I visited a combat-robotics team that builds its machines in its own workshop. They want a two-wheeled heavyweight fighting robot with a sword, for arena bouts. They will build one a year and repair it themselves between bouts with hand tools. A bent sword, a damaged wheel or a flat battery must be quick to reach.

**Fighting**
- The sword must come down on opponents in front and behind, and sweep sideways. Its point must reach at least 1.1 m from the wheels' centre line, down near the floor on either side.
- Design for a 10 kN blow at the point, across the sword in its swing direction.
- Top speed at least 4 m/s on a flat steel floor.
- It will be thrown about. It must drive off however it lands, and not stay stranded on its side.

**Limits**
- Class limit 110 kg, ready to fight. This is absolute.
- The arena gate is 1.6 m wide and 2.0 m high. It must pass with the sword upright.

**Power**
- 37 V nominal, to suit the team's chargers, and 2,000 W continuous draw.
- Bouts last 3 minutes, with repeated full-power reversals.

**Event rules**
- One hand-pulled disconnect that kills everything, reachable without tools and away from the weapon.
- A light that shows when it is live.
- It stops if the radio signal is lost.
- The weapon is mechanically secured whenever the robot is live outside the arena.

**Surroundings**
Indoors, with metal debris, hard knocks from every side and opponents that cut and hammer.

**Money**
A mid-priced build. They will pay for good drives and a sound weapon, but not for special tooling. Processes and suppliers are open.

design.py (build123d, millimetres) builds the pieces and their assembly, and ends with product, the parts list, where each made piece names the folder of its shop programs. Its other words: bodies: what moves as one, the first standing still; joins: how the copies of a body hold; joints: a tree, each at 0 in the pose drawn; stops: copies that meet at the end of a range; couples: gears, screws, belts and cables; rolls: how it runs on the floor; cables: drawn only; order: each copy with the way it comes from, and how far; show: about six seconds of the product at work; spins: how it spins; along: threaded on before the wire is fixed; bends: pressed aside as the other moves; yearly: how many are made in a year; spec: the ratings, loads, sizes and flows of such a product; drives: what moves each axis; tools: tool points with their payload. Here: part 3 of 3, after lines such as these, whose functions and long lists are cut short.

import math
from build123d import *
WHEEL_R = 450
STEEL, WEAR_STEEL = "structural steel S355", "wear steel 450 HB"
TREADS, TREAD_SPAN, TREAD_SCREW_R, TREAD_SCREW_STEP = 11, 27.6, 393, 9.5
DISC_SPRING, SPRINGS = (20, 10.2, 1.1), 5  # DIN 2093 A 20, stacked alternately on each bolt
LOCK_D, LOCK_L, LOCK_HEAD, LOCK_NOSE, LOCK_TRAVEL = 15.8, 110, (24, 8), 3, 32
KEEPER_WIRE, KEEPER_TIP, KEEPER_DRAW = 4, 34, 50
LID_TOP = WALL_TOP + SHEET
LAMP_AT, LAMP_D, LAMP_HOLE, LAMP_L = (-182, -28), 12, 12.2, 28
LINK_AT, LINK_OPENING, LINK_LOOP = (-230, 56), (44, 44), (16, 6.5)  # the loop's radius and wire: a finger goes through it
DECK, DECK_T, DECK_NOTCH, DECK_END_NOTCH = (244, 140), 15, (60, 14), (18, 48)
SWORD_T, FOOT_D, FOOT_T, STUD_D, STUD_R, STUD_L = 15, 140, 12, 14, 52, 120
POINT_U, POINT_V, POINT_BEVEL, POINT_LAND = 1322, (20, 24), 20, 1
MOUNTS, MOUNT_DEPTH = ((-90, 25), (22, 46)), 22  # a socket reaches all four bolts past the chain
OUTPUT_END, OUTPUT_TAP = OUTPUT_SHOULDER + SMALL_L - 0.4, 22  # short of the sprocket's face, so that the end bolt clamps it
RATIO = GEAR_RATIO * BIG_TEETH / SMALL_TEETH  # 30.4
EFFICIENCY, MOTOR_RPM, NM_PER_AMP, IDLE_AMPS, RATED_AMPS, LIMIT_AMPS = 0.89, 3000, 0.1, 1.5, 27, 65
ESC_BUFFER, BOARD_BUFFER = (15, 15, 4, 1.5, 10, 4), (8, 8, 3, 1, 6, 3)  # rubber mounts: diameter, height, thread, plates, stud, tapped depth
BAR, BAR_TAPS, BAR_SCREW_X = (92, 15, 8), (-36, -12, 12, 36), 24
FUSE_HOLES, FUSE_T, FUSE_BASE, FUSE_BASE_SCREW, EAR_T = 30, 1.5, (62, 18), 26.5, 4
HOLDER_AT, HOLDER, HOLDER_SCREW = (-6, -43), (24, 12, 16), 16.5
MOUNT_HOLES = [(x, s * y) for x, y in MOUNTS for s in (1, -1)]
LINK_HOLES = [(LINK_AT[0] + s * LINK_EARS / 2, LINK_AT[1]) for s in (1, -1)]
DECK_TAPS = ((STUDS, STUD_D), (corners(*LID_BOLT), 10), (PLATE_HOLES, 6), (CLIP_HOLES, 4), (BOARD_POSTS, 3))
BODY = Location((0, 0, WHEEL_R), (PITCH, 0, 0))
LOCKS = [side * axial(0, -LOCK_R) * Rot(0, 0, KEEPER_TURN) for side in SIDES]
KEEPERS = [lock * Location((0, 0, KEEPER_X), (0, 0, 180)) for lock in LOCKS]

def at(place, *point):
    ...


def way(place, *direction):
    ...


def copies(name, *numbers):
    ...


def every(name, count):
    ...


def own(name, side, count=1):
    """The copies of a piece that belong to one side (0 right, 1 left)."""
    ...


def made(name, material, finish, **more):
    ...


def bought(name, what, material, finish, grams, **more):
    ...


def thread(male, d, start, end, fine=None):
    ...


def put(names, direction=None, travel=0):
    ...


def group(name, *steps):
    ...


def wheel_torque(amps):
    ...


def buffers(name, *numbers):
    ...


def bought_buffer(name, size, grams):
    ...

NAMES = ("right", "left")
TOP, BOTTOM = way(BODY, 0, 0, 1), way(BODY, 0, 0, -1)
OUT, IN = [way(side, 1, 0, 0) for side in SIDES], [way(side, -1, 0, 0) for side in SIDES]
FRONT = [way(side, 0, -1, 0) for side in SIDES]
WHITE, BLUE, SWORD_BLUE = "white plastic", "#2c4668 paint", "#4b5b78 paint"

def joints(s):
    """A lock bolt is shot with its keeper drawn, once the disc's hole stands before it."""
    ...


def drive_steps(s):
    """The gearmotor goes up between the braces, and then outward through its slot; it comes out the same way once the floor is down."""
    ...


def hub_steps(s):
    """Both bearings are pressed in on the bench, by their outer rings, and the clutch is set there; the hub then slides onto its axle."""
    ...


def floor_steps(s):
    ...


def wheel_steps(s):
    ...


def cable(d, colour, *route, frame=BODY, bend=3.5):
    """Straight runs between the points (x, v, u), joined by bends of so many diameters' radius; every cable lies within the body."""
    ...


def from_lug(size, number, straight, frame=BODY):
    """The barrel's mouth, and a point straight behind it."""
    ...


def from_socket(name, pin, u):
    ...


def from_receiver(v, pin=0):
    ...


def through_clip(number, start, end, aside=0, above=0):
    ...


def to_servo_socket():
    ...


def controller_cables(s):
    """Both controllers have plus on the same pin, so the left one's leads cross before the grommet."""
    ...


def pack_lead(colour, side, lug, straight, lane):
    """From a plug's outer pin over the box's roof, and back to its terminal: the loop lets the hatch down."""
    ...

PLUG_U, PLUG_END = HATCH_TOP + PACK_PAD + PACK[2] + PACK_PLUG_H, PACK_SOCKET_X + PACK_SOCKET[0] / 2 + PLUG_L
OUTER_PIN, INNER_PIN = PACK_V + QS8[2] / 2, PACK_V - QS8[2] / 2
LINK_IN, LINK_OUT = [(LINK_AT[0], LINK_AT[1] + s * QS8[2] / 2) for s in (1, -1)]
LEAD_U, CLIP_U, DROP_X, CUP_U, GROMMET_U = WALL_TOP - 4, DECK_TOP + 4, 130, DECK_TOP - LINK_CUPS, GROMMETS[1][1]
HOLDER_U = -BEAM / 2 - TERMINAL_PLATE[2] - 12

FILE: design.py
# Rails and loads:
#   37 V (42 V charged), 54 A rated and 130 A for the half second of a swing: two 5S 10 Ah 30C packs in series, on QS8 plugs of 150 A. Plus goes to the 125 A fuse
#     within the battery bay, and only then through the link (QS8-S, which precharges the controllers) to the plus bar; minus goes to the minus bar; 10 mm2.
#     The packs are charged and balanced out of the robot; the controllers cut off at 3.2 V a cell.
#   Right and left motor, 27 A rated and 65 A at the current limit: each on its own 100 A controller, fed from the bars; 6 mm2, with XT90 plugs of 90 A.
#     The controllers brake; there is no brake or encoder.
#   37 V, 0.02 A: from the bars through a 2 A fuse to the supply board's three-pin socket; 0.33 mm2.
#   5 V, 0.12 A: from the supply board's two-pin sockets to the receiver, and to the power lamp.
#   Signals: one three-core servo lead from the receiver to each controller; the transmitter mixes them, and reverses the left one.
#   The link is the stop: pulled, it cuts everything. It goes in with both lock bolts shot; after a bout it is pulled before anyone reaches for them.
# The packs' leads have slack to lower the hatch by 110, and the lamp's to lift the lid off its studs.
CABLES = [
    cable(6, "black", *[(x, v, PLUG_U) for x, v in ((PLUG_END, INNER_PIN), (-15, INNER_PIN), (-15, -INNER_PIN), (PLUG_END, -INNER_PIN))], bend=3),
    pack_lead("red", 1, 0, 10, 6.5), pack_lead("black", -1, 3, 13.5, -0.5),
    cable(6, "red", *from_lug(10, 1, 35), (-92, 50, GROMMET_U), (LINK_AT[0], 50, GROMMET_U), (*LINK_IN, 13), (*LINK_IN, CUP_U)),
    cable(6, "red", (*LINK_OUT, CUP_U), (*LINK_OUT, 13), (LINK_AT[0], 42, GROMMET_U), (-92, 42, GROMMET_U), (-70, 35, -43.5), *from_lug(10, 2, 12)[::-1]),
    *controller_cables(0), *controller_cables(1),
    cable(1.5, "red", *from_lug(1, 0, 3), (0, -22, HOLDER_U), (0, HOLDER_AT[1] + HOLDER[1] / 2, HOLDER_U)),
    cable(1.5, "red", (0, HOLDER_AT[1] - HOLDER[1] / 2, HOLDER_U), (0, -61, HOLDER_U), (-22, -61, -30), (-22, -61, CLIP_U + 5), *through_clip(2, -44, -72, 0.8, 0.8),
          (-77, -44, LEAD_U + 2), *from_socket("supply", -1, LEAD_U + 2)[::-1]),
    cable(1.5, "black", *from_lug(1, 1, 28.5), (-25, -63.5, -25), (-25, -63.5, CLIP_U + 5), *through_clip(2, -44, -70, -0.8, 0.8),
          (-72, -45, LEAD_U + 2), *from_socket("supply", 1, LEAD_U + 2)[::-1]),
    *[cable(1.5, colour, *from_socket("lamp", pin, LEAD_U + pin), (-130, LAMP_AT[1] + 2 * pin, LEAD_U + pin), (-140, LAMP_AT[1] + 2 * pin, 15), (LAMP_AT[0], LAMP_AT[1] + 2 * pin, 15),
            (LAMP_AT[0], LAMP_AT[1] + 2 * pin, LID_TOP - LAMP_L)) for colour, pin in (("red", -1), ("black", 1))],
    *[cable(1.5, colour, *from_socket("radio", pin, LEAD_U), (-80 + pin, -48, LEAD_U), *through_clip(2, -80 + pin, -42, 0.75 * pin, -0.8), (-14, -54 + pin, CLIP_U + 8),
            (20, -54 + pin, CLIP_U + 8), *through_clip(3, 44, 80 + pin, 0.7 * pin), (80 + pin, -46, LEAD_U), *from_receiver(-14, pin)[::-1]) for colour, pin in (("red", -1), ("black", 1))],
    cable(2.5, "orange", *from_receiver(0), (DROP_X, -25, LEAD_U), *to_servo_socket()),
    cable(2.5, "orange", *from_receiver(14), (80, 46, LEAD_U), *through_clip(0, 80, 44), (20, 54, CLIP_U + 8), (-20, 54, CLIP_U + 8), *through_clip(1, -44, -72), (-92, 42, CLIP_U),
          (-119, 42, CLIP_U), (-DROP_X, 25, CLIP_U), *[(-x, -v, u) for x, v, u in to_servo_socket()]),
]

GEARMOTOR = "geared DC motor with permanent magnets, 36 V 800 W 3000 rpm, 12:1 offset spur, keyed output 25 for 100 N m and 4 kN overhung, with leads"
WIRE_LUG = "crimp ring terminal M6, red, 0.5-1.5 mm2"
FLANGED = dict(what="flanged button head screw M6 x 35, class 10.9", material="steel", finish="zinc steel", grams=9, threads=[thread(True, 6, [0, 0, 0], [0, 0, -35])])
# Screws and studs are class 8.8 or better. Those in tapped metal, and the sword's nuts, are set with medium thread glue, but for the terminal screws,
# which have spring washers; those that bear on plastic are only pulled up snug.
STANDARD = {
    "Wall screw": "ISO4762 M8x20", "Floor screw": "ISO4762 M8x45", "Lid washer": "ISO7089 M10", "Corner screw": "TAPPING 4.8x38", "Cover screw": "TAPPING 4.8x38", "Batten screw": "TAPPING 6.3x38",
    "Stud washer": "ISO7089 M14", "Stud nut": "ISO7040 M14", "Axle bolt": "ISO4017 M8x55", "Axle nut": "ISO7040 M8", "Axle end bolt": "ISO4017 M12x25",
    "Hub stud": "ROD M10x80", "Clutch bolt": "ISO4017 M10x35", "Tread nut": "ISO7040 M6", "Prong nut": "ISO7040 M6", "Hub washer": "ISO7089 M10", "Hub nut": "ISO7040 M10",
    "Mount washer": "ISO7089 M8", "Mount bolt": "ISO4017 M8x25", "Sprocket screw": "ISO4017 M10x20", "Controller washer": "ISO7089 M4", "Controller screw": "ISO7045 M4x8",
    "Plate screw": "ISO4762 M6x60", "Bar screw": "TAPPING 3.5x16", "Holder screw": "TAPPING 3.5x13", "Hood screw": "TAPPING 3.5x13", "Terminal screw": "ISO4762 M6x12",
    "Lock ring": "DIN6799 12", "Box nut": "ISO7040 M6", "Link screw": "ISO7045 M4x10", "Board screw": "ISO7045 M3x4", "Clip washer": "ISO7089 M4", "Clip screw": "ISO7045 M4x8"}
WHEEL_PIECES = {
    "Hub": 1, "Wheel sprocket": 1, "Clutch lining": 2, "Pressure plate": 1, "Disc spring": 4 * SPRINGS, "Clutch bolt": 4,
    "Hub stud": 4, "Hub flange": 2, "Wheel disc": 1, "Crush sleeve": 4, "Tread": TREADS, "Tread screw": 3 * TREADS, "Tread nut": 3 * TREADS,
    "Prong pad": 1, "Pad sleeve": 4, "Prong angle": 2, "Prong": 1, "Prong screw": 3, "Prong nut": 3, "Hub washer": 4, "Hub nut": 4, "Wheel bearing outer ring": 2}

product = {
    "name": "Gabriel, two-wheeled fighting robot with a sword",
    "yearly": 1,
    "pieces": {
        **made("Beam", STEEL, "#c08a2a paint"), **made("Rail", STEEL, BLUE), **made("End bulkhead", STEEL, BLUE), **made("Inner bulkhead", "mild steel S235", BLUE),
        **made("Deck", STEEL, BLUE, threads=[thread(False, d, [x, v, DECK_T], [x, v, 0]) for places, d in DECK_TAPS for x, v in places]), **made("Post", STEEL, "dark grey paint"),
        **made("Link shelf", STEEL, BLUE, threads=[thread(False, 4, [x, v, DECK_T], [x, v, 0]) for x, v in LINK_HOLES]),
        **made("Deck rib", STEEL, BLUE), **made("Brace", STEEL, BLUE), **made("Lock socket", STEEL, BLUE), **made("Lock bolt", "steel C45", "zinc steel"), **made("Batten", "HDPE", WHITE),
        **made("Wall", "HDPE", WHITE), **made("Floor", "HDPE", WHITE), **made("Lid", "HDPE", WHITE), **made("Bay cover", "HDPE", WHITE), **made("Link cover", "HDPE", WHITE), **made("Hatch", "HDPE", WHITE), **made("Lid spacer", "aluminium 6061-T6", "aluminium"),
        **made("Sword", WEAR_STEEL, SWORD_BLUE), **made("Sword flange", WEAR_STEEL, SWORD_BLUE), **made("Gusset", STEEL, SWORD_BLUE),
        **made("Stub axle", "alloy steel 42CrMo4", "blackened steel"), **made("Bearing sleeve", STEEL, "steel"), **made("Hub", "aluminium 6061-T6", "#75634c anodised aluminium"),
        **made("Wheel sprocket", WEAR_STEEL, "blackened steel"), **made("Hub flange", STEEL, "#7a5a48 paint"), **made("Wheel disc", "HDPE", WHITE),
        **made("Crush sleeve", "mild steel S235", "zinc steel"), **made("Prong pad", "HDPE", WHITE), **made("Prong angle", "mild steel S235", "#6e6a68 paint"), **made("Prong", "HDPE", WHITE),
        **made("Clutch lining", "phenolic laminate", "#5a3a24 plastic"), **made("Pressure plate", WEAR_STEEL, "blackened steel"), **made("Pad sleeve", "mild steel S235", "zinc steel"),
        **made("Terminal plate", "HDPE", WHITE), **made("Bus bar", "copper", "copper"), **made("Terminal hood", "PA12", WHITE), **made("Battery box", "PA12", WHITE),
        **{name: piece for pad in ("Pack", "Roof", "End", "Side", "Receiver") for name, piece in made(f"{pad} pad", "foam", "dark grey foam").items()},
        **made("Supply board", "FR4", "green plastic"),
        **{name: {"bought": what} for name, what in STANDARD.items()}, "Lid screw": {"bought": "ISO4762 M10x70", "finish": "zinc steel"},
        **bought("Sword stud", "threaded stud DIN 976 M14 x 120, class 10.9", "alloy steel 42CrMo4", "zinc steel", 120, threads=[thread(True, STUD_D, [0, 0, 0], [0, 0, -STUD_L])]),
        **bought("Sword nut", "full hexagon nut M14, class 10, quenched and tempered", "steel C45", "zinc steel", 24, threads=[thread(False, STUD_D, [0, 0, 0], [0, 0, 12.8])]),
        # The tyres are bought whole; by hand, the beads and one side wall are cut off, and the rest is cut to length and punched
        **bought("Tread", "knobbly motorcycle tyre 2.50-21, cut across into lengths of 205", "rubber NR", "#2e2c2b rubber", 200),
        **bought("Tread screw", **FLANGED), **bought("Prong screw", **FLANGED), **bought("Hatch screw", **FLANGED), **bought("Box screw", **FLANGED),
        **bought("Wheel bearing inner ring", "sealed ball bearing 6206-2RS C3, 30 x 62 x 16", "bearing steel 100Cr6", "steel", 60),
        **bought("Wheel bearing outer ring", "sealed ball bearing 6206-2RS C3, 30 x 62 x 16", "bearing steel 100Cr6", "steel", 140),
        **bought("Axle washer", "large or penny washer ISO7093 M12, 37 x 3, zinc steel", "steel", "zinc steel", 22),
        **bought("Sprocket washer", "large or penny washer ISO7093 M10, 30 x 2.5, zinc steel", "steel", "zinc steel", 12.2),
        **bought("Plate washer", "large or penny washer M6, 20 x 1.5, zinc steel", "steel", "zinc steel", 3.3),
        **bought("Disc spring", "disc spring DIN 2093 A 20, 20 x 10.2 x 1.1, free height 1.55, 1290 N as fitted", "spring steel", "blackened spring steel", 2.01),
        **bought("Keeper clip", "R-clip of 4 mm spring wire, for a 22 mm pin", "spring steel", "zinc steel", 13.5, flexible=True),
        **bought("Terminal washer", "spring lock washer M6, DIN 127 B, 6.1 x 11.8 x 1.6", "spring steel", "zinc steel", 0.86),
        **bought_buffer("Controller", ESC_BUFFER, (2.9, 2.4, 2.3)), **bought_buffer("Board", BOARD_BUFFER, (0.6, 0.3, 0.5)),
        **bought("Wall washer", "narrow washer for cap screws, M8, 15 x 1.6, zinc steel", "steel", "zinc steel", 1.5),
        **bought("Barrel nut", "cross dowel barrel nut M8, 12 x 20, slotted, steel", "mild steel S235", "zinc steel", 14, threads=[thread(False, 8, [-6, 0, -10], [6, 0, -10])]),
        **bought("Gearmotor case", GEARMOTOR, "aluminium", "black paint", 6900, threads=[thread(False, 8, [x, y, 0], [x, y, -MOUNT_DEPTH]) for x, y in MOUNT_HOLES]),
        **bought("Gearmotor shaft", GEARMOTOR, "alloy steel 42CrMo4", "steel", 900, threads=[thread(False, 10, [0, 0, OUTPUT_END], [0, 0, OUTPUT_END - OUTPUT_TAP])]),
        **bought("Sprocket key", "square-ended key DIN 6885 B, 8 wide, 7 high, 25 long", "steel C45", "bright steel", 11),
        **bought("Drive sprocket", "sprocket 08B-1, 15 teeth, bore 25, keyway 8, hardened teeth", "steel C45", "steel", 303),
        **bought("Chain", "roller chain ISO 606 08B, 60 links of 12.7 with the connecting link", "steel", "grey steel", 530),
        **bought("Speed controller", "reversing speed controller for brushed motors, 12 to 50 V, 100 A, current limit, low-voltage cut-off, servo input, XT90 sockets", "aluminium", "black anodised aluminium", 380),
        **bought("Controller plug", "XT90 plug, keyed, 90 A: female on the supply lead, male on the motor's", "PA6", "yellow plastic", 9),
        **bought("Battery pack", "lithium polymer pack 5S 18.5 V 10 Ah 30C, with QS8 socket, balance and thermistor lead", "plastic", "#2a55b0 plastic", 1250),
        **bought("Battery plug", "QS8 plug, keyed, 150 A", "PA6", "black plastic", 20),
        **bought("Hatch pull", "webbing handle 20 x 170, with two eyelets", "fabric", "black fabric", 5, flexible=True),
        **bought("Link socket", "QS8-S anti-spark panel socket, keyed, 150 A", "PA6", "black plastic", 25),
        **bought("Link", "removable power link: QS8 plug with a loop of wire, 150 A", "PA6", "red plastic", 35),
        **bought("Fuse", "bolt-down MIDI fuse 125 A 58 V, holes 30 apart", "copper", "white plastic", 5),
        **bought("Fuse base", "screw-down base for a MIDI fuse, 200 A, brass inserts M6", "PA6-GF30", "black plastic", 16,
                 threads=[thread(False, 6, [s * FUSE_HOLES / 2, 0, BAR[2]], [s * FUSE_HOLES / 2, 0, 0]) for s in (1, -1)]),
        **bought("Board fuse", "screw-down holder with a mini blade fuse 2 A 58 V", "PA6", "black plastic", 8),
        **bought("Main lug", "bare ring terminal 10 mm2, M6", "copper", "tin", 3.6), **bought("Cable lug", "bare ring terminal 6 mm2, M6", "copper", "tin", 2.1),
        **bought("Wire lug", WIRE_LUG, "copper", "tin", 0.86), **bought("Lug sleeve", WIRE_LUG, "PVC", "red plastic", 0.08),
        **bought("Lead clip", "nylon P-clip 3 mm, 10 wide, M4, black", "PA6", "black plastic", 0.5, flexible=True),
        **bought("Bundle clip", "nylon P-clip 4 mm, 10 wide, M4, black", "PA6", "black plastic", 0.55, flexible=True),
        **bought("Grommet", "rubber grommet for a 30 mm hole, 30 x 24, 6 mm panel", "rubber", "black rubber", 5),
        **bought("Power lamp", "panel indicator lamp M12 x 1, LED, 5 V 20 mA, black bezel", "aluminium", "black anodised aluminium", 8,
                 threads=[thread(True, LAMP_D, [0, 0, 0], [0, 0, -LAMP_L], 1)]),
        **bought("Lamp nut", "hex lock nut M12x1, 15 across flats, 2.5 high", "brass C360", "nickel", 1.9, threads=[thread(False, LAMP_D, [0, 0, 0], [0, 0, 2.5], 1)]),
        **bought("Supply connector", "JST XH header, 3 pins, with its keyed plug, 3 A", "PA6", "white plastic", 0.8),
        **bought("Board connector", "JST XH header, 2 pins, with its keyed plug, 3 A", "PA6", "white plastic", 0.6),
        **bought("Receiver", "radio receiver 2.4 GHz with failsafe, 5 V 0.1 A", "ABS", "black plastic", 15),
    },
    "bodies": {"body": ["Beam-1"], **{f"{NAMES[s]} {part}": members for s in (0, 1) for part, members in {
        "wheel": [copy for name, count in WHEEL_PIECES.items() for copy in own(name, s, count)],
        "output": [own(name, s)[0] for name in ("Gearmotor shaft", "Sprocket key", "Drive sprocket", "Sprocket washer", "Sprocket screw")],
        "lock": own("Lock bolt", s) + own("Lock ring", s), "keeper": own("Keeper clip", s)}.items()}},
    "joins": [  # the frame and the sword are MIG welded
        *[[plate, bar, "weld"] for plate in every("End bulkhead", 2) + every("Inner bulkhead", 2) for bar in ["Beam-1", *every("Rail", 2)]],
        *[["Deck-1", other, "weld"] for other in ["Beam-1", "Post-1", *every("Inner bulkhead", 2)]], ["Link shelf-1", "Beam-1", "weld"],
        *[[f"Deck rib-{s + 1}", other, "weld"] for s in (0, 1) for other in ("Deck-1", "Beam-1", f"Rail-{2 - s}")],
        *[[brace, other, "weld"] for s in (0, 1) for brace, rail in zip(own("Brace", s, 2), (2 - s, s + 1)) for other in (f"End bulkhead-{s + 1}", f"Rail-{rail}")],
        *[[f"Lock socket-{n}", f"End bulkhead-{n}", "weld"] for n in (1, 2)],
        ["Sword-1", "Sword flange-1", "weld"], *[[gusset, other, "weld"] for gusset in every("Gusset", 2) for other in ("Sword-1", "Sword flange-1")],
        *[[ring, f"Hub-{s + 1}", "press"] for s in (0, 1) for ring in own("Wheel bearing outer ring", s, 2)],
        *[[pad, "Battery box-1", "glue"] for pad in ["Roof pad-1", *every("End pad", 2), *copies("Side pad", 1, 3)]],  # self-adhesive foam
        ["Side pad-2", "Battery pack-1", "glue"], ["Receiver pad-1", "Deck-1", "glue"], ["Receiver-1", "Receiver pad-1", "glue"],
        *[[f"Battery plug-{n}", f"Battery pack-{n}", "press"] for n in (1, 2)], ["Link-1", "Link socket-1", "press"],  # their spring contacts grip, and a hand pulls them
        *[[plug, f"Speed controller-{s + 1}", "press"] for s in (0, 1) for plug in own("Controller plug", s, 2)],
        *[[c, "Supply board-1", "solder"] for c in ["Supply connector-1", *every("Board connector", 2)]],
    ],
    "joints": [joint for s in (0, 1) for joint in joints(s)],
    "stops": [{"joint": f"{name} lock.slide", "at": end, "between": own(piece, s) + own(stop, s)}
              for s, name in enumerate(NAMES) for end, piece, stop in ((0, "Lock ring", "Lock socket"), (LOCK_TRAVEL, "Lock bolt", "End bulkhead"))],
    "bends": [own("Keeper clip", s) + own("Lock socket", s) for s in (0, 1)],
    "couples": [{"follows": f"{name} output", "drive": f"{name} wheel", "between": own("Drive sprocket", s) + own("Wheel sprocket", s), "belt": own("Chain", s)[0]}
                for s, name in enumerate(NAMES)],
    # 68 N m rated and 171 at the current limit, against 11 a side with the sword level; 99 rpm is 4.7 m/s
    "drives": [{"joint": f"{name} wheel", "by": own("Gearmotor case", s) + own("Gearmotor shaft", s), "rated": wheel_torque(RATED_AMPS), "peak": wheel_torque(LIMIT_AMPS),
                "speed": round(6 * MOTOR_RPM / RATIO), "brake": False} for s, name in enumerate(NAMES)],
    "tools": [{"on": "Sword-1", "at": at(BODY, 0, sum(POINT_V) / 2, POINT_U), "payload_kg": 0}],
    "rolls": {"along": [0, -1, 0], "wheels": [[f"{name} wheel", *own("Tread", s, TREADS)] for s, name in enumerate(NAMES)]},
    "spins": {"axis": [1, 0, 0], "at": [0, 0, WHEEL_R]},
    "cables": CABLES,
    "order": [
        put(["Beam-1"]), put(every("Inner bulkhead", 2), BOTTOM, 60), put(["Deck-1", "Link shelf-1"], TOP, 30), put(["Post-1"], TOP, 30),
        *[put(own("Deck rib", s), FRONT[1 - s], 60) for s in (0, 1)], *[put(own("Rail", s), FRONT[s], 30) for s in (0, 1)], put(every("End bulkhead", 2), BOTTOM, 60),
        put(every("Brace", 4), BOTTOM, 60),
        *[step for s in (0, 1) for step in (put(own("Lock socket", s), OUT[s], 20), put(own("Grommet", s, 2), OUT[s], 20), put(own("Stub axle", s), OUT[s], 130))],
        put(every("Axle bolt", 4), BOTTOM, 60), put(every("Axle nut", 4), TOP, 25),
        group("terminals", put(["Terminal plate-1"]), put([*every("Bus bar", 2), "Fuse base-1", "Board fuse-1"], BOTTOM, 20), put(every("Bar screw", 4), BOTTOM, 30),
              put(every("Holder screw", 4), BOTTOM, 30), put(["Fuse-1"], BOTTOM, 20),
              put([*every("Main lug", 4), *every("Cable lug", 4), *every("Wire lug", 2), *every("Lug sleeve", 2)], BOTTOM, 20),
              put(every("Terminal washer", 10), BOTTOM, 20), put(every("Terminal screw", 10), BOTTOM, 25), put(["Terminal hood-1"], BOTTOM, 30), put(every("Hood screw", 2), BOTTOM, 30)),
        put(["@terminals"], BOTTOM, 140), put(every("Plate washer", 2), BOTTOM, 40), put(every("Plate screw", 2), BOTTOM, 80),
        put(["Link socket-1"], TOP, 30), put(every("Link screw", 2), TOP, 35), *[put(buffers("Board", n), TOP, 20) for n in (1, 2, 3, 4)],
        group("board", put(["Supply board-1"]), put(["Supply connector-1", *every("Board connector", 2)], TOP, 15)), put(["@board"], TOP, 30),
        put(every("Board screw", 4), TOP, 20), put(["Receiver pad-1"], TOP, 20), put(["Receiver-1"], TOP, 30),
        put([*every("Lead clip", 3), "Bundle clip-1"], TOP, 20), put(every("Clip washer", 4), TOP, 20), put(every("Clip screw", 4), TOP, 20),
        *drive_steps(0), *drive_steps(1), *hub_steps(0), *hub_steps(1),
        *[put(own("Wall", s), FRONT[s], 40) for s in (0, 1)], *[put(own("Wall washer", s, 12), FRONT[s], 20) for s in (0, 1)],
        *[put(own("Wall screw", s, 4), FRONT[s], 35) for s in (0, 1)],
        *floor_steps(0), *floor_steps(1), *[put(own("Floor screw", s, 8), FRONT[s], 60) for s in (0, 1)],
        put(every("Sword stud", 4), TOP, 100), put(every("Lid spacer", 8), TOP, 115),
        group("lid", put(["Lid-1"]), put(["Power lamp-1"], TOP, 35), put(["Lamp nut-1"], BOTTOM, 15), put(every("Batten", 2), BOTTOM, 20), put(every("Batten screw", 4), BOTTOM, 45)),
        put(["@lid"], TOP, 95),
        put(every("Lid washer", 4) + every("Stud washer", 4), TOP, 60), put(every("Lid screw", 4), TOP, 75), put(every("Stud nut", 4), TOP, 55), put(["Corner screw-1"], TOP, 45),
        put(["Bay cover-1", "Link cover-1"], TOP, 40), put(every("Cover screw", 8), TOP, 45),
        group("sword", put(["Sword-1"]), put(["Sword flange-1"], BOTTOM, 70), *[put(own("Gusset", s), OUT[s], 70) for s in (0, 1)]),
        put(["@sword"], TOP, 85), put(every("Sword nut", 4), TOP, 25),
        *wheel_steps(0), *wheel_steps(1),
        *[step for s in (0, 1) for step in (put(own("Lock bolt", s), IN[s], 85), put(own("Lock ring", s), way(LOCKS[s], -1, 0, 0), 25),
                                               put(own("Keeper clip", s), way(KEEPERS[s], -1, 0, 0), KEEPER_DRAW))],
        group("battery", put(["Battery box-1"]), put(["Roof pad-1"], BOTTOM, 75), put(every("End pad", 2), BOTTOM, 75), put(copies("Side pad", 1, 3), BOTTOM, 75),
              put(["Battery pack-1"], BOTTOM, 100), put(["Side pad-2"], BOTTOM, 75), put(["Battery pack-2"], BOTTOM, 100), put(["Pack pad-1"], BOTTOM, 20), put(["Hatch-1"], BOTTOM, 20),
              put(["Hatch pull-1"], BOTTOM, 20), put(every("Box screw", 2), BOTTOM, 40), put(every("Box nut", 2), TOP, 25), put(every("Battery plug", 2), OUT[0], 15)),
        put(["@battery"], BOTTOM, 115), put(every("Hatch screw", 4), BOTTOM, 40), put(["Link-1"], TOP, 45),
    ],
    "show": [
        {"move": {"roll": 900, "spin": -120}, "seconds": 1.5}, {"move": {"roll": 1200, "spin": 70}, "seconds": 0.8}, {"move": {"roll": 1500, "spin": -60}, "seconds": 1.1},
        {"move": {"roll": -300, "spin": 70}, "seconds": 1.5}, {"move": {"roll": 0, "spin": 0}, "seconds": 1.1}],
    "spec": {"grams": 105000, "volts": 37, "watts": 2000, "run_hours": 0.05, "loads": [  # a full swing's blow on the point, and the drives' peak
        {"on": "Sword-1", "newtons": 10000, "way": FRONT[1], "at": at(BODY, 0, sum(POINT_V) / 2, POINT_U - 30)}, {"joint": "right wheel", "newton_metres": wheel_torque(LIMIT_AMPS)}]},
}
